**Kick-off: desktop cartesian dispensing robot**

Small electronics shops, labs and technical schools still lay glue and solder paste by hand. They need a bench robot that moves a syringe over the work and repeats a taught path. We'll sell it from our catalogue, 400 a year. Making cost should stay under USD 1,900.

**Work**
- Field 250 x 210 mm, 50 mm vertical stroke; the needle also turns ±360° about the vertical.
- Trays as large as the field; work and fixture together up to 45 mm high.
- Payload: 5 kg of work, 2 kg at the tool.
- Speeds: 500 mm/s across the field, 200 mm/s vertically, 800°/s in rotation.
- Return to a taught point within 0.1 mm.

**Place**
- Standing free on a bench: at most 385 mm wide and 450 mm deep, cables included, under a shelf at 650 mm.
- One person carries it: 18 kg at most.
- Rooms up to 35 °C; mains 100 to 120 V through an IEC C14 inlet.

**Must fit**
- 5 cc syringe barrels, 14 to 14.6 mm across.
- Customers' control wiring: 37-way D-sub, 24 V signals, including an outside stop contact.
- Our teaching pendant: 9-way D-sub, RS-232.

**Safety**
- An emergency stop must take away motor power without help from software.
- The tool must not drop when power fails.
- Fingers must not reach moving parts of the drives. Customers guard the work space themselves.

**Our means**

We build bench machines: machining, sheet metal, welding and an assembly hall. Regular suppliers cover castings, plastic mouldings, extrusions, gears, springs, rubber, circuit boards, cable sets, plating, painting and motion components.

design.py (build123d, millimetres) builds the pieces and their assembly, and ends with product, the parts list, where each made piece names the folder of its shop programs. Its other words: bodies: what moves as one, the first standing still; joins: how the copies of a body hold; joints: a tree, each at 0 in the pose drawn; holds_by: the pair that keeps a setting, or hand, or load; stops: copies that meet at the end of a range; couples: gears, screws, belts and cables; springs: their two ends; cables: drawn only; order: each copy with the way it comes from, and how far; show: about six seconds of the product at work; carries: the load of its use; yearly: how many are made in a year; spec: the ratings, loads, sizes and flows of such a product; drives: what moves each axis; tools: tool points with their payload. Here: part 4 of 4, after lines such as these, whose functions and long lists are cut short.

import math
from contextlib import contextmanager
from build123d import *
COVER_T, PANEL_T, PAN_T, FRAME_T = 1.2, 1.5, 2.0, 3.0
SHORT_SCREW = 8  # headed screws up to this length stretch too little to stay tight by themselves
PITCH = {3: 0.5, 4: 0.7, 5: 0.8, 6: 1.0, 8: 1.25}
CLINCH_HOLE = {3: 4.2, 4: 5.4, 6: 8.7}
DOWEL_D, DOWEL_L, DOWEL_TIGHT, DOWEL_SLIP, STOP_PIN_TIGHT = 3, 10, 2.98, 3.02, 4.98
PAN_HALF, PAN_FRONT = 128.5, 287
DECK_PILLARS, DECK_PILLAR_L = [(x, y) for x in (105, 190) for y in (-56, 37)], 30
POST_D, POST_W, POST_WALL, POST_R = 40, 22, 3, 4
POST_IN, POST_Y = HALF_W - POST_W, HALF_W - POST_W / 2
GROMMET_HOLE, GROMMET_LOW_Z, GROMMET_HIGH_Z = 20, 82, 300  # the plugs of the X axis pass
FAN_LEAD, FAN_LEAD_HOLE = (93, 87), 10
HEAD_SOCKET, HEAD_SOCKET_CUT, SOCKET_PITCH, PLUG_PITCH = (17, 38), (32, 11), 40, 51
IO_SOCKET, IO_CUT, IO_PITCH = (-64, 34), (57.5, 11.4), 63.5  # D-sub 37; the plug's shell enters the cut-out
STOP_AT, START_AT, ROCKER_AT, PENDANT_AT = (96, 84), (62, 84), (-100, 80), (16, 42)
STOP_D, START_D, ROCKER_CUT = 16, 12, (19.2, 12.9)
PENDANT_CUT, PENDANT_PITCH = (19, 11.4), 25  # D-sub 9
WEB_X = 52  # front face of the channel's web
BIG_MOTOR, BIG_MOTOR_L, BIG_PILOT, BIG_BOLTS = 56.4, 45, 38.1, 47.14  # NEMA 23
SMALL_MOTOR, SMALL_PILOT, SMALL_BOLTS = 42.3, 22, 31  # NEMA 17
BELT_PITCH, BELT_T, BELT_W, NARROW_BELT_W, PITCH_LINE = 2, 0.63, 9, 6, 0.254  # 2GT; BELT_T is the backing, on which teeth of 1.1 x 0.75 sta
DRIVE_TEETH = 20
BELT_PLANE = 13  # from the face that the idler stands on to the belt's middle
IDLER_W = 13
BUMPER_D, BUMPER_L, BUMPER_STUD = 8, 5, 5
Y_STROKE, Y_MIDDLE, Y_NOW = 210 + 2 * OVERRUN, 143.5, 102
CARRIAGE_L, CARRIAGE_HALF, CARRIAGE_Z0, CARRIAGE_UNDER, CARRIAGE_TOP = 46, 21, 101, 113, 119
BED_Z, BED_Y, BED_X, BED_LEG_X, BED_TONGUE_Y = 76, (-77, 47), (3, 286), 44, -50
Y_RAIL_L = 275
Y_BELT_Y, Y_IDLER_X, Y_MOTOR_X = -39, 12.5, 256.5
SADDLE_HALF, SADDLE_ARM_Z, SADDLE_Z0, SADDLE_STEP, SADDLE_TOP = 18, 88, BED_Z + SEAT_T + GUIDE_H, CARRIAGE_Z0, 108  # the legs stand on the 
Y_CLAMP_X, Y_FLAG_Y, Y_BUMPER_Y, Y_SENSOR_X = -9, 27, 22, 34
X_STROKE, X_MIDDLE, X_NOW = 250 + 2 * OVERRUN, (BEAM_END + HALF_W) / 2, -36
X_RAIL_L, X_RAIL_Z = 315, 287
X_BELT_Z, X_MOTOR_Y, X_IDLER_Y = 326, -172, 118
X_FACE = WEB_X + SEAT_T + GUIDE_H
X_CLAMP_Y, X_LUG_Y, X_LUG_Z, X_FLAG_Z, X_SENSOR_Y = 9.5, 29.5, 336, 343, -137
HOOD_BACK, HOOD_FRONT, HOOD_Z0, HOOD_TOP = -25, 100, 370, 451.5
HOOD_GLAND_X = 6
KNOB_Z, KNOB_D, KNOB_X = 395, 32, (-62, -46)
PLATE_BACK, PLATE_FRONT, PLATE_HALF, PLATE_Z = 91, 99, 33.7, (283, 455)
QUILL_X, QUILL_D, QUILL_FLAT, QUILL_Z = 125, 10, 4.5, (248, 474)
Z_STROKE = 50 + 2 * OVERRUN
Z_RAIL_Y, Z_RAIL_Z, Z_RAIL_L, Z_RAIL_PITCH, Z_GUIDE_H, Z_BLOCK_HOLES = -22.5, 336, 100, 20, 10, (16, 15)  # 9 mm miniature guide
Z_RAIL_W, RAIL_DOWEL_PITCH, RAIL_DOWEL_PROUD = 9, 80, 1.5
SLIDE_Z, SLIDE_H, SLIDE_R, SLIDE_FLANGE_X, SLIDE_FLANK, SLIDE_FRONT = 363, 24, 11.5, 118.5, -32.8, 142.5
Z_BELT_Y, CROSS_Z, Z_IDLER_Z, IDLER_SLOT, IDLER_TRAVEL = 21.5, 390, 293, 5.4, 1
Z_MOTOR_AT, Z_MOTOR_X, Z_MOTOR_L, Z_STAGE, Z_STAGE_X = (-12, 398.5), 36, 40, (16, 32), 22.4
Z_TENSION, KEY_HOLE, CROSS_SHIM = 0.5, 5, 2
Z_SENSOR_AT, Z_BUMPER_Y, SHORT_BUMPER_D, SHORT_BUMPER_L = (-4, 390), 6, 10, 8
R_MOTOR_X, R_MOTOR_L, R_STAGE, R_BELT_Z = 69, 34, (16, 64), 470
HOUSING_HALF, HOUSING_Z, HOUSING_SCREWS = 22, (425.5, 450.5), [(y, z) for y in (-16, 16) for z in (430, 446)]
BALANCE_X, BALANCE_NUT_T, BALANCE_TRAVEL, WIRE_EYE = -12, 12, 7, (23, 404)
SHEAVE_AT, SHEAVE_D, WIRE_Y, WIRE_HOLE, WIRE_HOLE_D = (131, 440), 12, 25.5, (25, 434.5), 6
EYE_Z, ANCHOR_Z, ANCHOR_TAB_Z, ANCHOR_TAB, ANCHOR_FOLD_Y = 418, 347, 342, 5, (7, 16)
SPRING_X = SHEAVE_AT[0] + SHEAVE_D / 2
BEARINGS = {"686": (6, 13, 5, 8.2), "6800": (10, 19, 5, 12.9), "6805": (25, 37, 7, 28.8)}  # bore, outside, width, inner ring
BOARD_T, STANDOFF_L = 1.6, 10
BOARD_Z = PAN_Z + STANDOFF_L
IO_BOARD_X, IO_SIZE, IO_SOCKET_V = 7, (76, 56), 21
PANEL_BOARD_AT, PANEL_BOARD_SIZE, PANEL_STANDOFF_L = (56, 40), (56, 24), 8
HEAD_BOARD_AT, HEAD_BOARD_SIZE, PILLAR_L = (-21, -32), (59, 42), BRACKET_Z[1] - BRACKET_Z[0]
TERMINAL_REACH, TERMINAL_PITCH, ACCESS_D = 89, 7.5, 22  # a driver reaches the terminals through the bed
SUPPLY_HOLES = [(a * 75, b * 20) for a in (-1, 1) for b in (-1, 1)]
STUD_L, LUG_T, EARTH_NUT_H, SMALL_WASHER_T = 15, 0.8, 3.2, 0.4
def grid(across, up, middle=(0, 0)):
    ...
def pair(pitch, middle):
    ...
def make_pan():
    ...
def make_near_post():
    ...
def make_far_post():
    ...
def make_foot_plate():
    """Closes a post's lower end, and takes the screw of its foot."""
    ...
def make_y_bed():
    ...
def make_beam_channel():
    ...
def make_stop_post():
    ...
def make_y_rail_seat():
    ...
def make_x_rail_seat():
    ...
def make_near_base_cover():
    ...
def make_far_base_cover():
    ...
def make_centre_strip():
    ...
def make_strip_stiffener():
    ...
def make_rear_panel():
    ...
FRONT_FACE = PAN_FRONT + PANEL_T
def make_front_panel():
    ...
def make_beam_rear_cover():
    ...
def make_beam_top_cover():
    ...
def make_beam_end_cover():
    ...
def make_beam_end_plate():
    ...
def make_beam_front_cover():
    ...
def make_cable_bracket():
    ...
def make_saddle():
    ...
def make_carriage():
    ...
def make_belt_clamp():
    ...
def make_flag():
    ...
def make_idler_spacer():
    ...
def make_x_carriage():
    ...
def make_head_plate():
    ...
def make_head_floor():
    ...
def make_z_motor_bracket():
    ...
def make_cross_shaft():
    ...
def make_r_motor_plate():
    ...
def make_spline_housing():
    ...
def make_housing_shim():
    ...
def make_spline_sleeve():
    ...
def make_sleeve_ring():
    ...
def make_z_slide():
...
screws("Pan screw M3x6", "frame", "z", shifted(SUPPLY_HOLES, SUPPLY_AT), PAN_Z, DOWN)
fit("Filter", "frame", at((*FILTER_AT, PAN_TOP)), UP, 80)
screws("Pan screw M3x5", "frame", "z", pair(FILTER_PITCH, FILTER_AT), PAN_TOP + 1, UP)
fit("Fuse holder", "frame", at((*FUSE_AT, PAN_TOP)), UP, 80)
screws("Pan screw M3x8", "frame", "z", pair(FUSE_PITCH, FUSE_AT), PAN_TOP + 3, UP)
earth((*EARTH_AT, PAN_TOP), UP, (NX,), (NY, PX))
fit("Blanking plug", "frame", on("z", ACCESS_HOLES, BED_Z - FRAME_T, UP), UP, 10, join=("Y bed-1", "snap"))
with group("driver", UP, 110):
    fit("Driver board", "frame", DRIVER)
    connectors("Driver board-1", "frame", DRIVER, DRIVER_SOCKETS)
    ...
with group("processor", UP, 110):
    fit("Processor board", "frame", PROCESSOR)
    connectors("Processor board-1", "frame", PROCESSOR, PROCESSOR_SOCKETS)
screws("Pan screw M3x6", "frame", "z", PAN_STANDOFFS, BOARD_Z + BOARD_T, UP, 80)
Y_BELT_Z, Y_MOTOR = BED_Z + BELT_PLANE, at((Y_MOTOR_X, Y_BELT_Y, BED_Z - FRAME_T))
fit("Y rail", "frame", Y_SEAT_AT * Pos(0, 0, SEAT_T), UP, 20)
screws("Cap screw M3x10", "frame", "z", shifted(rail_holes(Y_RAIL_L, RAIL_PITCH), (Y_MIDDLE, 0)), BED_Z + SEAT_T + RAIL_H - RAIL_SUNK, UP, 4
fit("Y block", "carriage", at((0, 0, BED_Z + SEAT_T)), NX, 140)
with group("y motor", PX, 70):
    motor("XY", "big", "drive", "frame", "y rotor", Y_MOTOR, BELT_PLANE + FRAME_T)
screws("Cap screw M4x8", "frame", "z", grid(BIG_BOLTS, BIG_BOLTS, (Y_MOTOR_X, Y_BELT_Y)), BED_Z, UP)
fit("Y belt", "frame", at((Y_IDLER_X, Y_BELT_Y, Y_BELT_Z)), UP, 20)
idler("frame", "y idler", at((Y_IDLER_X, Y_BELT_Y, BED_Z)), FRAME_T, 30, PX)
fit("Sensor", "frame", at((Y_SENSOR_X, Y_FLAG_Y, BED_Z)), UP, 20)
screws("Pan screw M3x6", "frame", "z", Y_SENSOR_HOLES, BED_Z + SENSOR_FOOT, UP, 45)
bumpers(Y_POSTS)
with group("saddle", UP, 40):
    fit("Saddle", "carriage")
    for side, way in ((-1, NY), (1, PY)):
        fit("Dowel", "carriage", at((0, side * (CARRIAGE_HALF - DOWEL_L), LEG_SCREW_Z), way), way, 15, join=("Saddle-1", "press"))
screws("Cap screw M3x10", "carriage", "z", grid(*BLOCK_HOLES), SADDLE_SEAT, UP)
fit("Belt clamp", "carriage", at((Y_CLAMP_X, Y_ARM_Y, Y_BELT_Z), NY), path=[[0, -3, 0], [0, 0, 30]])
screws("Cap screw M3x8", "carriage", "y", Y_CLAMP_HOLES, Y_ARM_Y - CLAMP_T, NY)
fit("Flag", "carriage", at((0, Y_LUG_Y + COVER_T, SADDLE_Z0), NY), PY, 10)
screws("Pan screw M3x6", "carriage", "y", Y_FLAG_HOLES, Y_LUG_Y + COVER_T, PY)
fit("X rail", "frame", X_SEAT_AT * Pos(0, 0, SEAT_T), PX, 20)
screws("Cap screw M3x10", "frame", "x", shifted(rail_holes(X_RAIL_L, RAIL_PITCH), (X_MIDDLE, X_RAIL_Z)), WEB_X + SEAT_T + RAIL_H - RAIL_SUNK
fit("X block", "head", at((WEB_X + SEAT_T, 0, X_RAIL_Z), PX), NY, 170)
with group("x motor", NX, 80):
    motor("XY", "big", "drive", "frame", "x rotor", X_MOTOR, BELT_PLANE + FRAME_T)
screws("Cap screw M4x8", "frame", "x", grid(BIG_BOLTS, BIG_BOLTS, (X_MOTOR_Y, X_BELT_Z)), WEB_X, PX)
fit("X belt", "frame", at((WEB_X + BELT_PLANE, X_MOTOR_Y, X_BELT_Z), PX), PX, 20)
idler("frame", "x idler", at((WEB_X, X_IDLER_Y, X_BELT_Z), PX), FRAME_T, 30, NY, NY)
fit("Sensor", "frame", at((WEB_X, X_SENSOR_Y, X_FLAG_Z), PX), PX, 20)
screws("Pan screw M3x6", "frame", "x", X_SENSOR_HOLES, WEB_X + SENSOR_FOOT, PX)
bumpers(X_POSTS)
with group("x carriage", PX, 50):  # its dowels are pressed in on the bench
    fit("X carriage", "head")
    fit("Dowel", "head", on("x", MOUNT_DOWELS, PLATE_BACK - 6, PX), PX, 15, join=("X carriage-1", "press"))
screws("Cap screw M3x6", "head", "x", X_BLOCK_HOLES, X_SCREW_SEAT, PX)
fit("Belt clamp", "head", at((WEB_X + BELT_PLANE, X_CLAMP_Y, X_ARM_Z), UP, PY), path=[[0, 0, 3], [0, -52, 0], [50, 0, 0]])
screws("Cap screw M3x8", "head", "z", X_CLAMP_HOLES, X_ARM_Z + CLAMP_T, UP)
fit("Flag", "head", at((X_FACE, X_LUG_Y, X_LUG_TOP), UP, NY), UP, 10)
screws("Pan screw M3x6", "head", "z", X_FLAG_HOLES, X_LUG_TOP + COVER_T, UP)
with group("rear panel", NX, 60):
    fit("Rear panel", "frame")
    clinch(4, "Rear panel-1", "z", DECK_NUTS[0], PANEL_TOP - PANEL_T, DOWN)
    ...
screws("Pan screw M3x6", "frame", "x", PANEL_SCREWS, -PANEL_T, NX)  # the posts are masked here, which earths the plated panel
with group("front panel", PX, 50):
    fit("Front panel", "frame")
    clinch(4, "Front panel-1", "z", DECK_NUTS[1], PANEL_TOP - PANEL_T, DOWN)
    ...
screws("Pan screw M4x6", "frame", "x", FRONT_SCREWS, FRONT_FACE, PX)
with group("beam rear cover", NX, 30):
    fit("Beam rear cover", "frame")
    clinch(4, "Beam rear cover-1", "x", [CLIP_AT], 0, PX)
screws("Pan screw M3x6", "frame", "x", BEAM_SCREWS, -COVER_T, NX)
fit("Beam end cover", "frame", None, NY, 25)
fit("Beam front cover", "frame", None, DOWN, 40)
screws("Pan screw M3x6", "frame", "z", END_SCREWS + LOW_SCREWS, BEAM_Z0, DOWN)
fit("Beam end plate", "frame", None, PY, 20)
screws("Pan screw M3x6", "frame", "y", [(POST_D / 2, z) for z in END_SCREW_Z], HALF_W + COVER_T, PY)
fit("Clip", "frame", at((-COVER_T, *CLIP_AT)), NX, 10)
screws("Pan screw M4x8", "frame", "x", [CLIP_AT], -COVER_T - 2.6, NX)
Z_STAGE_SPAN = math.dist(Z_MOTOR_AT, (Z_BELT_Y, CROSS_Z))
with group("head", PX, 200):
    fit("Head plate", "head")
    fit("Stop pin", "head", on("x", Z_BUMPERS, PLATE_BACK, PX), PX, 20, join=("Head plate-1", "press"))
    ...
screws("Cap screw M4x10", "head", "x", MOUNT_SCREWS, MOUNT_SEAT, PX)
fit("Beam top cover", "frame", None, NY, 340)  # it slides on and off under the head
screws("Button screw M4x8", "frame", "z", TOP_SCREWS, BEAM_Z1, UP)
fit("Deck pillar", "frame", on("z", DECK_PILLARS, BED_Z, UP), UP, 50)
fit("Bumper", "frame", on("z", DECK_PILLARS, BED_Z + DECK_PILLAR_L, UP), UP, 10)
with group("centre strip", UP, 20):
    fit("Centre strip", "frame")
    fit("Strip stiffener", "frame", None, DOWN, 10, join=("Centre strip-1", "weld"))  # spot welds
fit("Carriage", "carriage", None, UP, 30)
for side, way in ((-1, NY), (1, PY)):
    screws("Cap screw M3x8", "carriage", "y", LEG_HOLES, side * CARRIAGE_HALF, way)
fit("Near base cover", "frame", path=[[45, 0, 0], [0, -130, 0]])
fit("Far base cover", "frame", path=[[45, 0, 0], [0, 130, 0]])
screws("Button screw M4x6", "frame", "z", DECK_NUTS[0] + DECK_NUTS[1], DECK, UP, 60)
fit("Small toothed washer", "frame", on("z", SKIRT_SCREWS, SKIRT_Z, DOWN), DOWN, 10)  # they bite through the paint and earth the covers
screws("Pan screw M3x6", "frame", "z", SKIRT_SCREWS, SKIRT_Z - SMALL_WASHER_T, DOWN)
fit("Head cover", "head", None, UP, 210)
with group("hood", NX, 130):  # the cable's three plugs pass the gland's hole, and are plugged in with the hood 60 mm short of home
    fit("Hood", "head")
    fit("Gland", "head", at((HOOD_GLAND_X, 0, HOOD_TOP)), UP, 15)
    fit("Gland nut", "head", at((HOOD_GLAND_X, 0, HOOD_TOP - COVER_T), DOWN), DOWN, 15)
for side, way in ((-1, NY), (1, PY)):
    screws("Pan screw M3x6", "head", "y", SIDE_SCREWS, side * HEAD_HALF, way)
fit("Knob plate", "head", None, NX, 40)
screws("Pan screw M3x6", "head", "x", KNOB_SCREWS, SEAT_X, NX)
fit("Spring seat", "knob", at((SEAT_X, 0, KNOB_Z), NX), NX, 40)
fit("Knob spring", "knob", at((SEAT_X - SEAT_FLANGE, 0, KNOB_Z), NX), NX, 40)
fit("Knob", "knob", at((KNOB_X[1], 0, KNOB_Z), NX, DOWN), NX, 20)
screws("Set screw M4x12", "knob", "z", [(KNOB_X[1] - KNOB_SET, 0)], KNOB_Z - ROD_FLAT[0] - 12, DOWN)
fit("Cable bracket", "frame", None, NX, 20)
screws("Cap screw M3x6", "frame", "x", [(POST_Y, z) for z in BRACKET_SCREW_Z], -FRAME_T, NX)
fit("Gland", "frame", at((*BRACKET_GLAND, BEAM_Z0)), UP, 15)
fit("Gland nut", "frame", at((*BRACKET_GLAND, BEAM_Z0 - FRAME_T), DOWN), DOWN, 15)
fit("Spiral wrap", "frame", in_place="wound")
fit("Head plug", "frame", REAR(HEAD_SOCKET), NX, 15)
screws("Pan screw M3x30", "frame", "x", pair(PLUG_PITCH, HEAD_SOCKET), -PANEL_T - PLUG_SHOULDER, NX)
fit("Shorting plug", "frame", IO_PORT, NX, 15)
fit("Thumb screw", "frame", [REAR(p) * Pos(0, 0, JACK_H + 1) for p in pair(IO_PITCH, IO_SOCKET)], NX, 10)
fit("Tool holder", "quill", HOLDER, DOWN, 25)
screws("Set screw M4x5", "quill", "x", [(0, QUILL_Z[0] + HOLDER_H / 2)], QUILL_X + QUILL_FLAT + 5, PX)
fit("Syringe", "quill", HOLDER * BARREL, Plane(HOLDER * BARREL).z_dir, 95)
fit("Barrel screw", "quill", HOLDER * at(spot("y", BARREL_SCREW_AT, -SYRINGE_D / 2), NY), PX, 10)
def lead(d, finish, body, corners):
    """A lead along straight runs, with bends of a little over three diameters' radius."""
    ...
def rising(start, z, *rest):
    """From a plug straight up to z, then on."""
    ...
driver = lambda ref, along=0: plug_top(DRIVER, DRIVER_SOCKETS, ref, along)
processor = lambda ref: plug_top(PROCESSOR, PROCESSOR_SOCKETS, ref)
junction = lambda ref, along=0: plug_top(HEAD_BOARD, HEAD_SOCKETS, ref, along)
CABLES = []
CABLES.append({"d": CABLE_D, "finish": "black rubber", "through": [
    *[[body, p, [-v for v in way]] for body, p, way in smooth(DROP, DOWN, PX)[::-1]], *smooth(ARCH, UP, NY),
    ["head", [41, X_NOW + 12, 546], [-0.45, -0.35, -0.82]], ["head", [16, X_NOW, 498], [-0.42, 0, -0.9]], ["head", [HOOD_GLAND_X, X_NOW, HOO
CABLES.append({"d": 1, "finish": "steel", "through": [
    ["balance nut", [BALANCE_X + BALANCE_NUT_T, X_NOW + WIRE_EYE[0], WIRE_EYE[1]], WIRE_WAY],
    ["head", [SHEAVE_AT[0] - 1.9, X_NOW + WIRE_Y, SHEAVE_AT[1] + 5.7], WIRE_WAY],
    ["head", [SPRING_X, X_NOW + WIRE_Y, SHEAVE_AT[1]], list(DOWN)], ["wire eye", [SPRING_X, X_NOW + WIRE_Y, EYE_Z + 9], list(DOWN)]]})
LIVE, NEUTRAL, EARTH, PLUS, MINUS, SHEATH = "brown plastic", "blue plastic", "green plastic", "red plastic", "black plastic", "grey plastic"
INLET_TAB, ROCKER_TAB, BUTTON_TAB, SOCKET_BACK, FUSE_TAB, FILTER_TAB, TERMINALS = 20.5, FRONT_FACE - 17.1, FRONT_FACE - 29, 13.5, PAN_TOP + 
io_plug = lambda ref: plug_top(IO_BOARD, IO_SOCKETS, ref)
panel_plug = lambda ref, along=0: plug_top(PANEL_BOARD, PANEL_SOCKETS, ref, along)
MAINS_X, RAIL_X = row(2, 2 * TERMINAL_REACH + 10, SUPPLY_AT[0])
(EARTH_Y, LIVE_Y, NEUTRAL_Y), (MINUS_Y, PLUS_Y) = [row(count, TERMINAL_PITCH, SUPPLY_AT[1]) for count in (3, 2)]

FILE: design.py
for d, finish, corners in (
        # mains, 1 mm2
        (2, LIVE, [(INLET_TAB, -59, 78), (32, -59, 78), (50, -70, 88), (90, -98, 72), (205, -98, 72), (205, -98, FUSE_TAB)]),
        (2, LIVE, [(205, -114, FUSE_TAB), (205, -114, 80), (240, -114, 80), (255, -103.5, 80), (ROCKER_TAB, -103.5, 80)]),
        (2, LIVE, [(ROCKER_TAB, -96.5, 80), (250, -96.5, 80), (220, -88, 50), (185, -88, 50), (165, -92, FILTER_TAB), (148, -92, FILTER_TAB)]),
        (2, NEUTRAL, [(INLET_TAB, -73, 78), (30, -73, 78), (50, -98, 66), (70, -112, 66), (165, -112, 66), (165, -112, FILTER_TAB), (148, -112, FILTER_TAB)]),
        (2, LIVE, [(92, -92, FILTER_TAB), (70, -92, FILTER_TAB), (MAINS_X + 2, -80, 49), (MAINS_X, LIVE_Y, 49), (MAINS_X, LIVE_Y, TERMINALS)]),
        (2, NEUTRAL, [(92, -112, FILTER_TAB), (74, -112, FILTER_TAB), (MAINS_X + 2, -84, 54), (MAINS_X, NEUTRAL_Y, 54), (MAINS_X, NEUTRAL_Y, TERMINALS)]),
        (2, EARTH, [(INLET_TAB, -66, 82), (28, -66, 82), (28, -88, 82), (28, -88, 12), (40, -88, 12)]),
        (2, EARTH, [(56, -104, 16.8), (56, -118, 16.8), (56, -118, 34), (MAINS_X + 2, -88, 43), (MAINS_X, EARTH_Y, 43), (MAINS_X, EARTH_Y, TERMINALS)]),
        (2, EARTH, [(72, -88, 17.6), (84, -88, 17.6), (84, -83, 95), (PAN_FRONT - 2, -92, 95), (PAN_FRONT - 2, -82, 95)]),
        # 24 V, 1.5 mm2
        (2.6, PLUS, [(RAIL_X, PLUS_Y, TERMINALS), (RAIL_X, PLUS_Y, 53), (194, 20, 53), (194, 115, 53), (176, 115, 53), (176, 115, BOARD_Z + BOARD_T + PLUG_H + 4)]),
        (2.6, MINUS, [(RAIL_X, MINUS_Y, TERMINALS), (RAIL_X, MINUS_Y, 47), (199, 20, 47), (199, 115, 47), (180, 115, 47), (180, 115, BOARD_Z + BOARD_T + PLUG_H + 4)]),
        # motors
        (3.5, SHEATH, rising(driver("J1"), 44, (28, 63, 44), (28, 26, 38), (SOCKET_BACK, 26, 38))),
        (3.5, SHEATH, rising(driver("J2"), 50, (35, 63, 50), (35, 17, 38), (SOCKET_BACK, 17, 38))),
        (4, SHEATH, rising(driver("J3"), 79, (18.5, 63, 79), (18.5, POST_Y, 79), (18.5, POST_Y, GROMMET_HIGH_Z), (18.5, 80, GROMMET_HIGH_Z), (44.5, -60, 283), (44.5, -142, 283), (20, X_MOTOR_Y, 283), (20, X_MOTOR_Y, X_BELT_Z - BIG_MOTOR / 2 + 0.2))),
        (4, SHEATH, rising(driver("J4"), 44, (172, 20, 44), (185, Y_BELT_Y, 44), (Y_MOTOR_X - BIG_MOTOR / 2 + 0.2, Y_BELT_Y, 44))),
        # outside stop, stop button, start button, fan
        (2, PLUS, rising(driver("J9"), 42, (115, 102, 69), (27, 102, 69), (27, *io_plug("J3")[1:]), io_plug("J3"))),
        *[(1.6, PLUS, rising(driver("J6", 1.25 * s), 40, (150, STOP_AT[0] + 3 * s + 3, 52), (235, STOP_AT[0] + 3 * s, STOP_AT[1]), (BUTTON_TAB, STOP_AT[0] + 3 * s, STOP_AT[1]))) for s in (-1, 1)],
        *[(1.6, SHEATH, [panel_plug("J2", -1.25 * s), (245 - 2 * s, 97 + 1.25 * s, 45), (245 - 2 * s, START_AT[0] + 3 * s, START_AT[1]), (BUTTON_TAB, START_AT[0] + 3 * s, START_AT[1])]) for s in (-1, 1)],
        (2.4, MINUS, rising(driver("J7"), FAN_LEAD[1], (40, *FAN_LEAD), (-10, *FAN_LEAD), (-10, 73, 71.2))),
        # logic and sensors
        (4.5, SHEATH, rising(driver("J8"), 62, (*processor("J1")[:2], 62), processor("J1"))),
        (5, SHEATH, rising(processor("J2"), 66, (38, 57, 66), (41, *io_plug("J2")[1:]), io_plug("J2"))),
        (4, SHEATH, rising(processor("J3"), 56, (228, 108, 56), (228, 79, 45), panel_plug("J1"))),
        (2.4, SHEATH, rising(processor("J4"), 40, (214, 66, 40), (214, *PENDANT_AT), (FRONT_FACE - PANEL_T - IO_BOARD_X, *PENDANT_AT))),
        (2, SHEATH, rising(processor("J5"), 42, (207, Y_FLAG_Y, 42), (120, Y_FLAG_Y, 61), (Y_SENSOR_X, Y_FLAG_Y, 61), (Y_SENSOR_X, Y_FLAG_Y, BED_Z))),
        (2, SHEATH, rising(processor("J6"), 82.5, (22.5, 82, 82.5), (22.5, POST_Y, 82.5), (22.5, POST_Y, GROMMET_HIGH_Z), (22.5, 80, GROMMET_HIGH_Z), (44, -60, X_FLAG_Z), (44, X_SENSOR_Y, X_FLAG_Z), (WEB_X, X_SENSOR_Y, X_FLAG_Z))),
        (2.4, SHEATH, rising(processor("J7"), 57, (200, 74, 57), (40, 74, 57), (40, 8, 38), (SOCKET_BACK, 8, 38)))):
    CABLES.append(lead(d, finish, "frame", corners))
for d, corners in (
        # the head cable's cores, in three flat bundles, each with a loop that lets the hood slide back
        *[(2.2, [(HOOD_GLAND_X + k, 0, HOOD_TOP - GLAND_THREAD), (HOOD_GLAND_X + k, 0, 435), (HOOD_GLAND_X + k, 24 + k, 435), (-17.5 - k, 24 + k, 437), (-17.5 - k, junction(ref)[1], 439), (*junction(ref)[:2], 439), junction(ref)])
          for ref, k in (("J1", -2.5), ("J6", 0), ("J7", 2.5))],
        # a twisted pair for each phase of the Z motor, for its brake, and for each phase of the R motor
        *[(2, rising(junction("J2", 5 * k - 5), 439.5, (34 + 5 * k, 16 + 2.2 * k, 439.5), (34 + 5 * k, 16 + 2.2 * k, 411), (x, 16 + 2.2 * k, 411), (x, y, 411)))
          for k, (x, y) in enumerate(((62, 9), (68, 9), (83, -2.2)))],
        *[(2, rising(junction("J3", 2.5 * s), 440.5 - 1.5 * s, (32, -16, 440.5 - 1.5 * s), (40, -10, 440.5 - 1.5 * s), (R_MOTOR_X - SMALL_MOTOR / 2 + 0.2, -10, 440.5 - 1.5 * s))) for s in (-1, 1)],
        (1.5, rising(junction("J4"), 436.7, (12.5, 30, 436.7), (26, 30, 436.7), (36, 30, 413), (65, 30, 413), (80, 23, 413), (105, 23, 413), (105, 9, 402), (106, 9, Z_SENSOR_AT[1]), (106, Z_SENSOR_AT[0] + 6, Z_SENSOR_AT[1]))),
        (1.5, rising(junction("J5"), 436.7, (24, 27.5, 436.7), (34, 28, 415), (65, 28, 415), (80, 25, 415), (105, 25, 415), (105, 3.15, 414)))):
    CABLES.append(lead(d, SHEATH, "head", corners))

# ======== What is made, and what is bought
PAINT = "#c8c8bc paint"
made = lambda name, material, finish, **more: {name: {"folder": name.lower().replace(" ", "_"), "material": material, "finish": finish, **more}}
bought = lambda name, what, finish=None, material=None, grams=None, **more: {name: {"bought": what, **{k: v for k, v in dict(finish=finish, material=material, grams=grams).items() if v}, **more}}
thread = lambda male, d, a, b, pitch=None: {"male": male, "d": d, "pitch": pitch or PITCH[d], "from": list(a), "to": list(b)}
tapped = lambda d, points, z0, z1: [thread(False, d, (*p, z0), (*p, z1)) for p in points]
STANDARDS = {"Cap": "ISO4762", "Pan": "ISO7045", "Button": "ISO7380", "Countersunk": "ISO10642", "Set": "ISO4026"}
PIECES = {}
for names, material, finish in (
        (("Pan", "Near post", "Far post", "Y bed", "Beam channel", "Stop post", "Foot plate", "Strip stiffener", "Cable bracket"), "mild steel S235", PAINT),
        (("Y rail seat", "X rail seat"), "mild steel S235", "steel"),
        (("Near base cover", "Far base cover", "Centre strip", "Front panel", "Beam rear cover", "Beam top cover", "Beam end cover", "Beam end plate", "Beam front cover", "Hood", "Head cover", "Knob plate"), "steel DC01", PAINT),
        (("Rear panel", "Flag", "Z flag", "Spring anchor", "Knob frame", "Belt guard", "R motor plate", "Head floor"), "steel DC01", "zinc steel"),
        (("Saddle", "X carriage", "Head plate", "Z motor bracket", "Spline housing", "Spline sleeve", "Sleeve ring", "Z slide", "Belt clamp", "Idler spacer", "Tool holder"), "aluminium 6061-T6", "aluminium"),
        (("Carriage",), "aluminium 6061-T6", "black anodised"),
        (("Heat sink",), "aluminium 5052-H32", "aluminium"),
        (("Cross shaft", "Quill collar", "Balance rod", "Spring seat"), "stainless steel 303", "stainless steel"),
        (("Housing shim",), "stainless steel 304", "stainless steel"),
        (("Balance nut", "Sheave"), "acetal (POM)", "white plastic"),
        (("Knob spring", "Balance spring"), "spring steel", "zinc steel"),
        (("Driver board", "Processor board", "IO board", "Panel board", "Head board"), "FR4", "green plastic")):
    for name in names:
        PIECES |= made(name, material, finish)
PIECES["Balance rod"]["threads"] = [thread(True, 6, (0, 0, ROD_RELIEF[2]), (0, 0, ROD_SHOULDER)), thread(True, ROD_D, (0, 0, ROD_BACK), (0, 0, KNOB_THREAD_END))]
PIECES["Balance nut"]["threads"] = [thread(False, 6, (BALANCE_X, 0, KNOB_Z), (BALANCE_X + BALANCE_NUT_T, 0, KNOB_Z))]
for name in PLACES:
    if " screw M" in name:
        kind, _, size = name.split()
        patch = " with nylon patch DIN 267-28" if kind != "Set" and int(size.partition("x")[2]) <= SHORT_SCREW else ""
        PIECES |= bought(name, f"{STANDARDS[kind]} {size}{patch}", "zinc steel" if kind in ("Button", "Countersunk") else None)
    elif name.startswith("Connector"):
        PIECES |= bought(name, f"wire-to-board connector, 2.5 mm pitch, 3 A, {name.split()[1]} ways, keyed socket with plug", "white plastic", "PA6", 0.3 * int(name.split()[1]))
    elif " ring 6" in name:
        PIECES |= bought(name, f"flanged ball bearing F{name.split()[2]}ZZ, " + " x ".join(map(str, BEARINGS[name.split()[2]][:3])), "steel", "steel")
Z_MOTOR_NAME = "stepper motor NEMA 17, 1.8 deg, 0.4 N m, 1.2 A, 24 V drive, with a power-off brake 0.14 N m, 24 V 3 W"
for label, kind, what, grams in (("XY", "big", "stepper motor NEMA 23, 1.8 deg, 0.9 N m, 2 A, 24 V drive, flange tapped M4", 560), ("Z", "z", Z_MOTOR_NAME, 280), ("R", "r", "stepper motor NEMA 17, 1.8 deg, 0.25 N m, 1 A, 24 V drive", 220)):
    PIECES |= bought(f"{label} stator", what, "blackened steel", "steel", grams - 10, threads=tapped(MOTORS[kind][4], grid(MOTORS[kind][3], MOTORS[kind][3]), 0, -MOTORS[kind][8]))
    PIECES |= bought(f"{label} rotor", what, "steel", "steel", 10)
for label, width, length, grams in (("Y", 15, Y_RAIL_L, (292, 92)), ("X", 15, X_RAIL_L, (334, 92)), ("Z", Z_RAIL_W, Z_RAIL_L, (38, 26))):
    what = f"linear guide MGN{width}H, rail {length} mm"
    PIECES |= bought(f"{label} rail", what, "steel", "steel", grams[0])
    PIECES |= bought(f"{label} block", what, "steel", "steel", grams[1], threads=tapped(3, grid(*GUIDES[width][7]), GUIDES[width][5], GUIDES[width][5] - GUIDES[width][8]))
for kind, (teeth, belt, bore, hub, _, _, size) in PULLEYS.items():
    PIECES |= bought(PULLEY_NAMES[kind], f"timing pulley 2GT, {teeth} teeth, for {belt} mm belt, bore {bore}", "aluminium", "aluminium", threads=[thread(False, size, (hub / 2, 0, -hub_screw(kind)), (bore / 2, 0, -hub_screw(kind)))])
for name, length, width in (("Y belt", 528, 9), ("X belt", 620, 9), ("Z belt", 234, 9), ("Z stage belt", 118, 6), ("R belt", 196, 6)):
    PIECES |= bought(name, f"timing belt {length}-2GT-{width}, glass cord", "black rubber", "rubber")

for entry in (
        bought("Z brake", Z_MOTOR_NAME, "steel", "steel", 65),
        bought("Idler core", "idler pulley 2GT for 9 mm belt, on two ball bearings, bore 5", "steel", "steel", 2),
        bought("Idler wheel", "idler pulley 2GT for 9 mm belt, on two ball bearings, bore 5", "aluminium", "aluminium", 4),
        bought("Spline shaft", "ball spline 10 mm, shaft 226 mm with a flat", "steel", "steel", 134),
        bought("Spline nut", "ball spline 10 mm, shaft 226 mm with a flat", "steel", "steel", 54),
        bought("Sensor", "slotted photo sensor 5 V, 3.1 mm gap, with lead", "black plastic", "PC", 2),
        bought("Bumper", "urethane bumper 8 x 5, 90 Shore A, on a steel M3 stud", "black rubber", "TPU", 0.7, threads=[thread(True, 3, (0, 0, 0), (0, 0, -BUMPER_STUD))]),
        bought("Deck pillar", "hexagon spacer M3 x 30, male and female", "brass", "brass", threads=[thread(True, 3, (0, 0, 0), (0, 0, -BUMPER_STUD)), *tapped(3, [(0, 0)], DECK_PILLAR_L, DECK_PILLAR_L - 7)]),
        bought("Short bumper", "urethane stop sleeve 10 x 4.7 x 8", "black rubber", "TPU"),
        bought("Foot", "rubber foot 15 x 8 with a steel washer in it, for an M4 screw", "black rubber", "rubber"),
        bought("Grommet", "rubber grommet for a 20 mm hole in a 3 mm wall", "black rubber", "rubber"),
        bought("Fan grommet", "split rubber grommet for a 10 mm hole in a 1.5 mm wall", "black rubber", "rubber"),
        bought("Blanking plug", "blind rubber grommet for a 22 mm hole in a 3 mm wall", "black rubber", "rubber"),
        bought("Felt ring", "felt ring 9 x 18 x 3", "grey felt", "felt"),
        bought("Shim", "shim ring 6 x 8 x 2", "steel", "steel"),
        bought("Dowel", "ISO2338 3x10"), bought("Stop pin", "ISO2338 5x16"), bought("Lock nut", "ISO7040 M5"), bought("Nut M3", "ISO4032 M3"), bought("Nut M4", "ISO4032 M4"),
        bought("Clinch nut M3", "CLINCH M3"), bought("Clinch nut M4", "CLINCH M4"), bought("Clinch nut M6", "CLINCH M6"), bought("Earth stud", "STUD M4x15"),
        bought("Standoff M3x10", "STANDOFF M3x10"), bought("Standoff M3x8", "STANDOFF M3x8"),
        bought("Toothed washer", "toothed lock washer DIN 6797 M4", "zinc steel", "steel"),
        bought("Small toothed washer", "toothed lock washer DIN 6797 M3", "zinc steel", "steel"),
        bought("Ring terminal", "crimp ring terminal M4, earth", "tin", "copper"),
        bought("Pillar", "hexagon spacer M3 x 46, tapped at both ends", "brass", "brass", threads=tapped(3, [(0, 0)], 0, PILLAR_L)),
        bought("Shoulder screw", "shoulder screw 5 x 8, M4", "steel", "steel", threads=[thread(True, 4, (0, 0, 0), (0, 0, -5))]),
        bought("Bush", "nylon cable bush for a 12 mm hole", "black plastic", "PA6"),
        bought("Spring post", "post with an eye for an extension spring, M3", "steel", "steel", threads=[thread(True, 3, (0, 0, 0), (0, 0, -3.5))]),
        bought("Wire eye", "crimped eye of a 1 mm steel wire rope", "steel", "steel"),
        bought("Knob", "knurled knob 32 mm, M8 insert, with set screw", "black plastic", "PA6", 14, threads=[*tapped(ROD_D, [(0, 0)], 0, KNOB_HOLE), thread(False, 4, (KNOB_D / 2, 0, KNOB_SET), (ROD_D / 2, 0, KNOB_SET))]),
        bought("Gland", "cable gland M20 x 1.5 for 11 mm cable", "black plastic", "PA6", 12, threads=[thread(True, 20, (0, 0, 0), (0, 0, -GLAND_THREAD), 1.5)]),
        bought("Gland nut", "gland lock nut M20 x 1.5", "black plastic", "PA6", 2, threads=[thread(False, 20, (0, 0, 0), (0, 0, 5), 1.5)]),
        bought("Spiral wrap", "spiral cable wrap 15 mm", "#b9bec4 plastic", "LDPE", 18, flexible=True),
        bought("Clip", "nylon P-clip for 16 mm hose", "black plastic", "PA6"),
        bought("Fan", "fan 60 x 15, 24 V 1.7 W", "black plastic", "PBT", 35),
        bought("Fan guard", "wire finger guard for a 60 mm fan", "chrome", "steel"),
        bought("Inlet", "mains inlet IEC 60320 C14, 250 V 10 A, flanged", "black plastic", "PA6", 11),
        bought("Head socket", "rectangular panel socket, 20 ways, 3 A", "black plastic", "PBT", 12, threads=tapped(3, pair(SOCKET_PITCH, (0, 0)) + pair(PLUG_PITCH, (0, 0)), -PANEL_T, -PANEL_T - 4)),
        bought("Head plug", "rectangular cable plug with hood and cable clamp, 20 ways, 3 A", "#a39d84 plastic", "ABS", 40),
        bought("IO socket", "D-sub socket, 37 ways, board mounting", "zinc steel", "steel", 14, threads=tapped(3, pair(IO_PITCH, (0, 0)), -PANEL_T, -PANEL_T - IO_BOARD_X)),
        bought("Pendant socket", "D-sub socket, 9 ways, RS-232", "zinc steel", "steel", 6, threads=tapped(3, pair(PENDANT_PITCH, (0, 0)), -PANEL_T, -PANEL_T - IO_BOARD_X)),
        bought("Jack post", "D-sub jack post M3", "nickel", "brass", threads=[thread(True, 3, (0, 0, 0), (0, 0, -4.8)), thread(False, 3, (0, 0, JACK_H), (0, 0, 0.8))]),
        bought("Shorting plug", "D-sub plug, 37 ways, with links", "#bdb894 paint", "steel", 14),
        bought("Thumb screw", "D-sub thumb screw M3", "nickel", "brass", threads=[thread(True, 3, (0, 0, 0), (0, 0, -4.5))]),
        bought("Stop button", "emergency stop button 16 mm, latching, 2 NC contacts, 24 V 3 A", "red plastic", "PA6", 23, threads=[thread(True, 16, (0, 0, 0), (0, 0, -10), 1)]),
        bought("Stop button nut", "panel nut M16 x 1", "black plastic", "PA6", threads=[thread(False, 16, (0, 0, 0), (0, 0, 3), 1)]),
        bought("Start button", "push button 12 mm, momentary, 24 V 1 A", "green plastic", "PA6", 7, threads=[thread(True, 12, (0, 0, 0), (0, 0, -10), 1)]),
        bought("Start button nut", "panel nut M12 x 1", "black plastic", "PA6", threads=[thread(False, 12, (0, 0, 0), (0, 0, 3), 1)]),
        bought("Mains switch", "SWITCH rocker", "black plastic"),
        bought("Lamp", "LED 3 mm on a spacer, 2 V 10 mA", "green plastic", "PC", 0.3),
        bought("Power connector", "wire-to-board connector, 3.96 mm pitch, 10 A, 2 ways, keyed socket with plug", "white plastic", "PA6", 2),
        bought("Driver chip", "microstep driver TB6600HG, 42 V 4.5 A, HZIP-25", "black plastic", "epoxy", 6),
        bought("Supply", "enclosed power supply, 100 to 120 V in, 24 V 200 W out", "aluminium", "aluminium", 470, threads=tapped(3, SUPPLY_HOLES, 0, 5)),
        bought("Filter", "mains filter 250 V 6 A, in a moulded case", "black plastic", "PBT", 60),
        bought("Fuse holder", "covered fuse holder with fuse 5 x 20, T 4 A 250 V", "black plastic", "PA6", 9),
        bought("Barrel screw", "knurled nylon thumb screw M4 x 8", "black plastic", "PA6", threads=[thread(True, 4, (0, 0, 8), (0, 0, 0))]),
        bought("Syringe", "dispensing syringe 5 cc with air cap and a needle bent 45 deg", "clear", "PP", 12)):
    PIECES |= entry


def placed(piece, shape):
    return [place * shape for place in PLACES[piece]]


def placed_screws(piece):
    kind, _, size = piece.split()
    return placed(piece, make_screw(STANDARDS[kind], *map(int, size[1:].split("x"))))


if __name__ == "__main__":
    assembly = Compound(children=[
        *placed("Pan", make_pan()),  # Pan
        *placed("Standoff M3x10", ring(3, CLINCH_HOLE[3], 0, STANDOFF_L)),  # Standoff M3x10
        *placed("Earth stud", make_stud()),  # Earth stud
        *placed("Clinch nut M4", make_clinch_nut(4)),  # Clinch nut M4
        *placed("Clinch nut M3", make_clinch_nut(3)),  # Clinch nut M3
        *placed("Clinch nut M6", make_clinch_nut(6)),  # Clinch nut M6
        *placed("Foot plate", make_foot_plate()),  # Foot plate
        *placed("Near post", make_near_post()),  # Near post
        *placed("Far post", make_far_post()),  # Far post
        *placed("Y bed", make_y_bed()),  # Y bed
        *placed("Y rail seat", make_y_rail_seat()),  # Y rail seat
        *placed("Stop post", make_stop_post()),  # Stop post
        *placed("Beam channel", make_beam_channel()),  # Beam channel
        *placed("X rail seat", make_x_rail_seat()),  # X rail seat
        *placed("Grommet", make_grommet(GROMMET_HOLE, POST_WALL, GROMMET_HOLE - 3)),  # Grommet
        *placed("Fan grommet", make_grommet(FAN_LEAD_HOLE, PANEL_T, 4)),  # Fan grommet
        *placed("Blanking plug", make_grommet(ACCESS_D, FRAME_T, 0)),  # Blanking plug
        *placed("Foot", make_foot()),  # Foot
        *placed("Supply", make_supply()),  # Supply
        *placed("Filter", make_filter()),  # Filter
        *placed("Fuse holder", make_fuse_holder()),  # Fuse holder
        *placed("Ring terminal", make_ring_terminal()),  # Ring terminal
        *placed("Toothed washer", ring(4.3, 8, 0, LUG_T)),  # Toothed washer
        *placed("Nut M4", hex_nut(4, 7, EARTH_NUT_H)),  # Nut M4
        *placed("Driver board", make_driver_board()),  # Driver board
        *placed("Connector 4", make_connector(4)),  # Connector 4
        *placed("Power connector", make_power_connector()),  # Power connector
        *placed("Connector 2", make_connector(2)),  # Connector 2
        *placed("Connector 16", make_connector(16)),  # Connector 16
        *placed("Heat sink", make_heat_sink()),  # Heat sink
        *placed("Driver chip", make_driver_chip()),  # Driver chip
        *placed("Processor board", make_processor_board()),  # Processor board
        *placed("Connector 20", make_connector(20)),  # Connector 20
        *placed("Connector 6", make_connector(6)),  # Connector 6
        *placed("Connector 3", make_connector(3)),  # Connector 3
        *placed("Y rail", make_rail(15, Y_RAIL_L)),  # Y rail
        *placed("Y block", make_guide_block(15)),  # Y block
        *placed("XY stator", make_stator("big")),  # XY stator
        *placed("XY rotor", make_rotor("big")),  # XY rotor
        *placed("Drive pulley", make_pulley("drive")),  # Drive pulley
        *placed("Idler spacer", make_idler_spacer()),  # Idler spacer
        *placed("Idler core", ring(5, 7, -IDLER_W / 2, IDLER_W / 2)),  # Idler core
        *placed("Idler wheel", make_idler_wheel()),  # Idler wheel
        *placed("Lock nut", make_lock_nut()),  # Lock nut
        *placed("Y belt", make_belt((DRIVE_TEETH, DRIVE_TEETH), Y_MOTOR_X - Y_IDLER_X, BELT_W)),  # Y belt
        *placed("Sensor", make_sensor()),  # Sensor
        *placed("Bumper", make_bumper()),  # Bumper
        *placed("Saddle", make_saddle()),  # Saddle
        *placed("Belt clamp", make_belt_clamp()),  # Belt clamp
        *placed("Flag", make_flag()),  # Flag
        *placed("X rail", make_rail(15, X_RAIL_L)),  # X rail
        *placed("X block", make_guide_block(15)),  # X block
        *placed("X belt", make_belt((DRIVE_TEETH, DRIVE_TEETH), X_IDLER_Y - X_MOTOR_Y, BELT_W)),  # X belt
        *placed("X carriage", make_x_carriage()),  # X carriage
        *placed("Dowel", make_pin(DOWEL_D, DOWEL_L)),  # Dowel
        *placed("Rear panel", make_rear_panel()),  # Rear panel
        *placed("Inlet", make_inlet()),  # Inlet
        *placed("Nut M3", hex_nut(3, 5.5, 2.4)),  # Nut M3
        *placed("Head socket", make_head_socket()),  # Head socket
        *placed("IO board", make_io_board()),  # IO board
        *placed("IO socket", make_d_socket(IO_PITCH)),  # IO socket
        *placed("Jack post", make_jack_post()),  # Jack post
        *placed("Fan", make_fan()),  # Fan
        *placed("Fan guard", make_fan_guard()),  # Fan guard
        *placed("Front panel", make_front_panel()),  # Front panel
        *placed("Standoff M3x8", ring(3, CLINCH_HOLE[3], 0, PANEL_STANDOFF_L)),  # Standoff M3x8
        *placed("Stop button", make_button(STOP_D, 29)),  # Stop button
        *placed("Stop button nut", hex_nut(STOP_D, 19, 3)),  # Stop button nut
        *placed("Start button", make_button(START_D, 0)),  # Start button
        *placed("Start button nut", hex_nut(START_D, 15, 3)),  # Start button nut
        *placed("Mains switch", make_rocker()),  # Mains switch
        *placed("Pendant socket", make_d_socket(PENDANT_PITCH)),  # Pendant socket
        *placed("Panel board", make_panel_board()),  # Panel board
        *placed("Lamp", make_lamp()),  # Lamp
        *placed("Beam rear cover", make_beam_rear_cover()),  # Beam rear cover
        *placed("Beam end cover", make_beam_end_cover()),  # Beam end cover
        *placed("Beam front cover", make_beam_front_cover()),  # Beam front cover
        *placed("Beam end plate", make_beam_end_plate()),  # Beam end plate
        *placed("Clip", make_clip()),  # Clip
        *placed("Head plate", make_head_plate()),  # Head plate
        *placed("Stop pin", make_pin(5, 16)),  # Stop pin
        *placed("Z rail", make_rail(Z_RAIL_W, Z_RAIL_L)),  # Z rail
        *placed("Z block", make_guide_block(Z_RAIL_W)),  # Z block
        *placed("Bush", make_bush()),  # Bush
        *placed("Short bumper", ring(4.7, SHORT_BUMPER_D, 0, SHORT_BUMPER_L)),  # Short bumper
        *placed("Z motor bracket", make_z_motor_bracket()),  # Z motor bracket
        *placed("Inner ring 686", make_inner_ring("686")),  # Inner ring 686
        *placed("Outer ring 686", make_outer_ring("686")),  # Outer ring 686
        *placed("Cross shaft", make_cross_shaft()),  # Cross shaft
        *placed("Z stator", make_stator("z")),  # Z stator
        *placed("Z rotor", make_rotor("z")),  # Z rotor
        *placed("Z brake", make_brake()),  # Z brake
        *placed("Motor pulley", make_pulley("small")),  # Motor pulley
        *placed("Shim", ring(6, 8, 0, CROSS_SHIM)),  # Shim
        *placed("Cross pulley", make_pulley("cross")),  # Cross pulley
        *placed("Z stage belt", make_belt(Z_STAGE, Z_STAGE_SPAN, NARROW_BELT_W)),  # Z stage belt
        *placed("Lift pulley", make_pulley("lift")),  # Lift pulley
        *placed("Z belt", make_belt((DRIVE_TEETH, DRIVE_TEETH), CROSS_Z - Z_IDLER_Z, BELT_W)),  # Z belt
        *placed("Spline housing", make_spline_housing()),  # Spline housing
        *placed("Housing shim", make_housing_shim()),  # Housing shim
        *placed("Inner ring 6805", make_inner_ring("6805")),  # Inner ring 6805
        *placed("Outer ring 6805", make_outer_ring("6805")),  # Outer ring 6805
        *placed("Spline sleeve", make_spline_sleeve()),  # Spline sleeve
        *placed("Spline nut", make_spline_nut()),  # Spline nut
        *placed("Sleeve ring", make_sleeve_ring()),  # Sleeve ring
        *placed("Sleeve pulley", make_pulley("sleeve")),  # Sleeve pulley
        *placed("Sheave", make_sheave()),  # Sheave
        *placed("Shoulder screw", make_shoulder_screw()),  # Shoulder screw
        *placed("Z slide", make_z_slide()),  # Z slide
        *placed("Inner ring 6800", make_inner_ring("6800")),  # Inner ring 6800
        *placed("Outer ring 6800", make_outer_ring("6800")),  # Outer ring 6800
        *placed("Z flag", make_z_flag()),  # Z flag
        *placed("Quill collar", make_quill_collar()),  # Quill collar
        *placed("Spline shaft", make_spline_shaft()),  # Spline shaft
        *placed("Spring anchor", make_spring_anchor()),  # Spring anchor
        *placed("R stator", make_stator("r")),  # R stator
        *placed("R rotor", make_rotor("r")),  # R rotor
        *placed("R motor plate", make_r_motor_plate()),  # R motor plate
        *placed("R belt", make_belt(R_STAGE, QUILL_X - R_MOTOR_X, NARROW_BELT_W)),  # R belt
        *placed("Knob frame", make_knob_frame()),  # Knob frame
        *placed("Balance rod", make_balance_rod()),  # Balance rod
        *placed("Balance nut", make_balance_nut()),  # Balance nut
        *placed("Belt guard", make_belt_guard()),  # Belt guard
        *placed("Pillar", hex_nut(3, 5.5, PILLAR_L)),  # Pillar
        *placed("Head board", make_head_board()),  # Head board
        *placed("Connector 5", make_connector(5)),  # Connector 5
        *placed("Spring post", make_spring_post()),  # Spring post
        *placed("Wire eye", make_wire_eye()),  # Wire eye
        *placed("Balance spring", make_balance_spring()),  # Balance spring
        *placed("Head floor", make_head_floor()),  # Head floor
        *placed("Felt ring", ring(QUILL_D - 1, 18, 0, 3)),  # Felt ring
        *placed("Beam top cover", make_beam_top_cover()),  # Beam top cover
        *placed("Deck pillar", make_deck_pillar()),  # Deck pillar
        *placed("Centre strip", make_centre_strip()),  # Centre strip
        *placed("Strip stiffener", make_strip_stiffener()),  # Strip stiffener
        *placed("Carriage", make_carriage()),  # Carriage
        *placed("Near base cover", make_near_base_cover()),  # Near base cover
        *placed("Far base cover", make_far_base_cover()),  # Far base cover
        *placed("Small toothed washer", ring(3.2, 6, 0, SMALL_WASHER_T)),  # Small toothed washer
        *placed("Head cover", make_head_cover()),  # Head cover
        *placed("Hood", make_hood()),  # Hood
        *placed("Gland", make_gland()),  # Gland
        *placed("Gland nut", hex_nut(20, 26, 5)),  # Gland nut
        *placed("Knob plate", make_knob_plate()),  # Knob plate
        *placed("Spring seat", make_spring_seat()),  # Spring seat
        *placed("Knob spring", make_knob_spring()),  # Knob spring
        *placed("Knob", make_knob()),  # Knob
        *placed("Cable bracket", make_cable_bracket()),  # Cable bracket
        *placed("Spiral wrap", make_spiral_wrap()),  # Spiral wrap
        *placed("Head plug", make_head_plug()),  # Head plug
        *placed("Shorting plug", make_shorting_plug()),  # Shorting plug
        *placed("Thumb screw", make_thumb_screw()),  # Thumb screw
        *placed("Tool holder", make_tool_holder()),  # Tool holder
        *placed("Syringe", make_syringe()),  # Syringe
        *placed("Barrel screw", make_barrel_screw()),  # Barrel screw
        *placed_screws("Pan screw M4x8"),  # Pan screw M4x8
        *placed_screws("Pan screw M3x6"),  # Pan screw M3x6
        *placed_screws("Pan screw M3x5"),  # Pan screw M3x5
        *placed_screws("Pan screw M3x8"),  # Pan screw M3x8
        *placed_screws("Cap screw M3x10"),  # Cap screw M3x10
        *placed_screws("Set screw M3x4"),  # Set screw M3x4
        *placed_screws("Cap screw M4x8"),  # Cap screw M4x8
        *placed_screws("Button screw M5x30"),  # Button screw M5x30
        *placed_screws("Cap screw M3x8"),  # Cap screw M3x8
        *placed_screws("Cap screw M3x6"),  # Cap screw M3x6
        *placed_screws("Countersunk screw M3x8"),  # Countersunk screw M3x8
        *placed_screws("Pan screw M3x20"),  # Pan screw M3x20
        *placed_screws("Pan screw M4x6"),  # Pan screw M4x6
        *placed_screws("Button screw M5x35"),  # Button screw M5x35
        *placed_screws("Set screw M3x5"),  # Set screw M3x5
        *placed_screws("Set screw M4x5"),  # Set screw M4x5
        *placed_screws("Cap screw M4x10"),  # Cap screw M4x10
        *placed_screws("Cap screw M3x12"),  # Cap screw M3x12
        *placed_screws("Button screw M4x8"),  # Button screw M4x8
        *placed_screws("Button screw M4x6"),  # Button screw M4x6
        *placed_screws("Set screw M4x12"),  # Set screw M4x12
        *placed_screws("Pan screw M3x30"),  # Pan screw M3x30
        *placed_screws("Button screw M3x8"),  # Button screw M3x8
    ])

on_head = lambda x, y, z: [x, y + X_NOW, z]
hinge = lambda name, parent, point, axis: {"name": name, "type": "hinge", "on": parent, "moves": name, "at": point, "axis": list(axis)}
Y_RANGE, X_RANGE = [Y_MIDDLE - Y_NOW + s * Y_STROKE / 2 for s in (-1, 1)], [X_MIDDLE - X_NOW + s * X_STROKE / 2 for s in (-1, 1)]
DEGREES_PER_MM, OVER_TABLE, UNDER_NEEDLE = 360 / (DRIVE_TEETH * BELT_PITCH), X_MIDDLE - X_NOW, QUILL_X - Y_NOW

product = {
    "name": "Desktop cartesian dispensing robot",
    "yearly": 400,
    "pieces": PIECES,
    "bodies": BODIES,
    "joins": JOINS,

    "joints": [
        {"name": "Y", "type": "slide", "on": "frame", "moves": "carriage", "at": [Y_NOW, 0, SADDLE_Z0], "axis": [1, 0, 0], "range": Y_RANGE},
        {"name": "X", "type": "slide", "on": "frame", "moves": "head", "at": on_head(X_FACE, 0, X_RAIL_Z), "axis": [0, 1, 0], "range": X_RANGE},
        {"name": "Z", "type": "slide", "on": "head", "moves": "z slide", "at": on_head(PLATE_FRONT + Z_GUIDE_H, Z_RAIL_Y, SLIDE_Z), "axis": [0, 0, 1], "range": [-Z_STROKE, 0]},
        {"name": "R", "type": "hinge", "on": "z slide", "moves": "quill", "at": on_head(QUILL_X, 0, SLIDE_Z), "axis": [0, 0, 1], "range": [-360, 360]},
        hinge("y rotor", "frame", [Y_MOTOR_X, Y_BELT_Y, BED_Z], UP), hinge("y idler", "frame", [Y_IDLER_X, Y_BELT_Y, Y_BELT_Z], UP),
        hinge("x rotor", "frame", [WEB_X, X_MOTOR_Y, X_BELT_Z], PX), hinge("x idler", "frame", [WEB_X + BELT_PLANE, X_IDLER_Y, X_BELT_Z], PX),
        hinge("cross shaft", "head", on_head(PLATE_BACK, Z_BELT_Y, CROSS_Z), PX), hinge("z rotor", "head", on_head(Z_MOTOR_X, *Z_MOTOR_AT), PX),
        hinge("z idler", "head", on_head(PLATE_FRONT + BELT_PLANE, Z_BELT_Y, Z_IDLER_Z), PX),
        hinge("sleeve", "head", on_head(QUILL_X, 0, HOUSING_Z[0]), UP), hinge("r rotor", "head", on_head(R_MOTOR_X, 0, PLATE_Z[1]), UP),
        {**hinge("knob", "head", on_head(HOOD_BACK, 0, KNOB_Z), PX), "range": [-360 * BALANCE_TRAVEL, 360 * BALANCE_TRAVEL], "holds_by": ["Spring seat-1", "Knob plate-1"]},
        {"name": "balance nut", "type": "slide", "on": "head", "moves": "balance nut", "at": on_head(BALANCE_X, 0, KNOB_Z), "axis": [1, 0, 0], "range": [-BALANCE_TRAVEL, BALANCE_TRAVEL]},
        {"name": "wire eye", "type": "cord", "on": "head", "moves": "wire eye", "at": on_head(SPRING_X, WIRE_Y, SHEAVE_AT[1]), "axis": [0, 0, -1], "range": [-BALANCE_TRAVEL, BALANCE_TRAVEL]}],
    "stops": [
        {"joint": "Y", "at": Y_RANGE[0], "between": ["Saddle-1", "Bumper-1"]}, {"joint": "Y", "at": Y_RANGE[1], "between": ["Saddle-1", "Bumper-2"]},
        {"joint": "X", "at": X_RANGE[0], "between": ["X carriage-1", "Bumper-3"]}, {"joint": "X", "at": X_RANGE[1], "between": ["X carriage-1", "Bumper-4"]},
        {"joint": "Z", "at": 0, "between": ["Z slide-1", "Short bumper-1"]}, {"joint": "Z", "at": -Z_STROKE, "between": ["Z slide-1", "Short bumper-2"]}],
    "couples": [
        {"follows": "y rotor", "drive": "Y", "ratio": -DEGREES_PER_MM, "between": ["Drive pulley-1", "Belt clamp-1"], "belt": "Y belt-1"},
        {"follows": "y idler", "drive": "y rotor", "between": ["Idler wheel-1", "Drive pulley-1"], "belt": "Y belt-1"},
        {"follows": "x rotor", "drive": "X", "ratio": DEGREES_PER_MM, "between": ["Drive pulley-2", "Belt clamp-2"], "belt": "X belt-1"},
        {"follows": "x idler", "drive": "x rotor", "between": ["Idler wheel-2", "Drive pulley-2"], "belt": "X belt-1"},
        {"follows": "cross shaft", "drive": "Z", "ratio": -DEGREES_PER_MM, "between": ["Lift pulley-1", "Belt clamp-3"], "belt": "Z belt-1"},
        {"follows": "z idler", "drive": "cross shaft", "between": ["Idler wheel-3", "Lift pulley-1"], "belt": "Z belt-1"},
        {"follows": "z rotor", "drive": "cross shaft", "between": ["Motor pulley-1", "Cross pulley-1"], "belt": "Z stage belt-1"},
        {"follows": "sleeve", "drive": "R", "ratio": 1, "between": ["Spline nut-1", "Spline shaft-1"]},
        {"follows": "r rotor", "drive": "sleeve", "between": ["Motor pulley-2", "Sleeve pulley-1"], "belt": "R belt-1"},
        {"follows": "balance nut", "drive": "knob", "ratio": -PITCH[6] / 360, "between": ["Balance nut-1", "Balance rod-1"]},
        {"follows": "wire eye", "drive": "balance nut", "ratio": 1, "cable": True}],
    "springs": [
        {"copy": "Balance spring-1", "from": ["z slide", on_head(SPRING_X, WIRE_Y, ANCHOR_Z)], "to": ["wire eye", on_head(SPRING_X, WIRE_Y, EYE_Z)]}],
    # Rated: at full speed. Peak: holding, in microsteps, 0.7 of the motor's two-phase torque. With payload, 3 m/s2 and drag, X and Y need 26 N, Z 38 N at most.
    # The controller keeps to 3 m/s2, which takes half the weight off the far feet; for more, the robot is bolted down. The brake holds 44 N, twice the full load.
    "drives": [
        {"joint": "Y", "by": ["XY stator-1", "XY rotor-1"], "rated": 55, "peak": 100, "speed": 500},
        {"joint": "X", "by": ["XY stator-2", "XY rotor-2"], "rated": 55, "peak": 100, "speed": 500},
        {"joint": "Z", "by": ["Z stator-1", "Z rotor-1"], "rated": 50, "peak": 80, "speed": 200, "brake": True},
        {"joint": "R", "by": ["R stator-1", "R rotor-1"], "rated": 0.4, "peak": 0.65, "speed": 800}],
    "tools": [{"on": "Tool holder-1", "at": on_head(QUILL_X, 0, QUILL_Z[0]), "payload_kg": 2}, {"on": "Carriage-1", "at": [Y_NOW, 0, CARRIAGE_TOP], "payload_kg": 5}],
    "carries": [{"on": ["Carriage-1"], "newtons": 50}, {"on": ["Tool holder-1"], "newtons": 20}],
    # Rails: mains 100 to 120 V 3.9 A: inlet, fuse, switch, filter, supply; earth to its own stud and on to the supply and the front panel.
    # +24 V 8.3 A from the supply to the driver board (J5), where resettable fuses feed the stop loop (F1), the fan (F2, J7) and the 5 V converter (F3); relay K1 feeds the motor rail.
    # The stop loop runs through the button's two closed contacts (J6) and the outside stop (J9, I/O board J3, pins 19 and 37). It feeds K1's coil, the precharge and the Z brake, and gates the drivers' enable.
    # The processor closes K1 once the rail is charged, and enables the drivers after that. It sees a welded K1 by the rail's voltage, and a tripped driver by its alert line.
    # Motor rail, 24 V 6.2 A at most: U1 drives R (1 A) and U2 drives Z (1.2 A) through J1, J2, the head cable and the head board; U3 drives X (2 A) by J3 and the far post; U4 drives Y (2 A) by J4.
    # The Z brake, 24 V 0.13 A, shares J2 and is lifted only while the drivers are enabled.
    # +5 V 1 A from the driver board's converter, by J8 to the processor board: logic, I/O board (J2), lamps and start button (J3), pendant (J4, fused), the sensors of Y (J5), X (J6), and Z and R (J7, head cable).
    # The I/O socket's field side takes the user's 24 V; each of its eight outputs sinks 0.1 A.
    "cables": CABLES,
    "order": STEPS[0],
    "show": [
        {"move": {"X": OVER_TABLE - 15, "Y": UNDER_NEEDLE - 15}, "seconds": 0.5}, {"move": {"Z": -50}, "seconds": 0.5},
        {"move": {"X": OVER_TABLE + 15}, "seconds": 0.4}, {"move": {"Y": UNDER_NEEDLE + 15}, "seconds": 0.4}, {"move": {"X": OVER_TABLE - 15}, "seconds": 0.4}, {"move": {"Y": UNDER_NEEDLE - 15}, "seconds": 0.4},
        {"move": {"Z": 0}, "seconds": 0.4}, {"move": {"X": 120, "Y": 140, "R": 180}, "seconds": 1.1},
        {"move": {"X": -120, "Y": -60, "R": -180}, "seconds": 1.3}, {"move": {"X": 0, "Y": 0, "R": 0}, "seconds": 0.8}],
    "spec": {"grams": 15500, "volts": 120, "watts": 200},
}
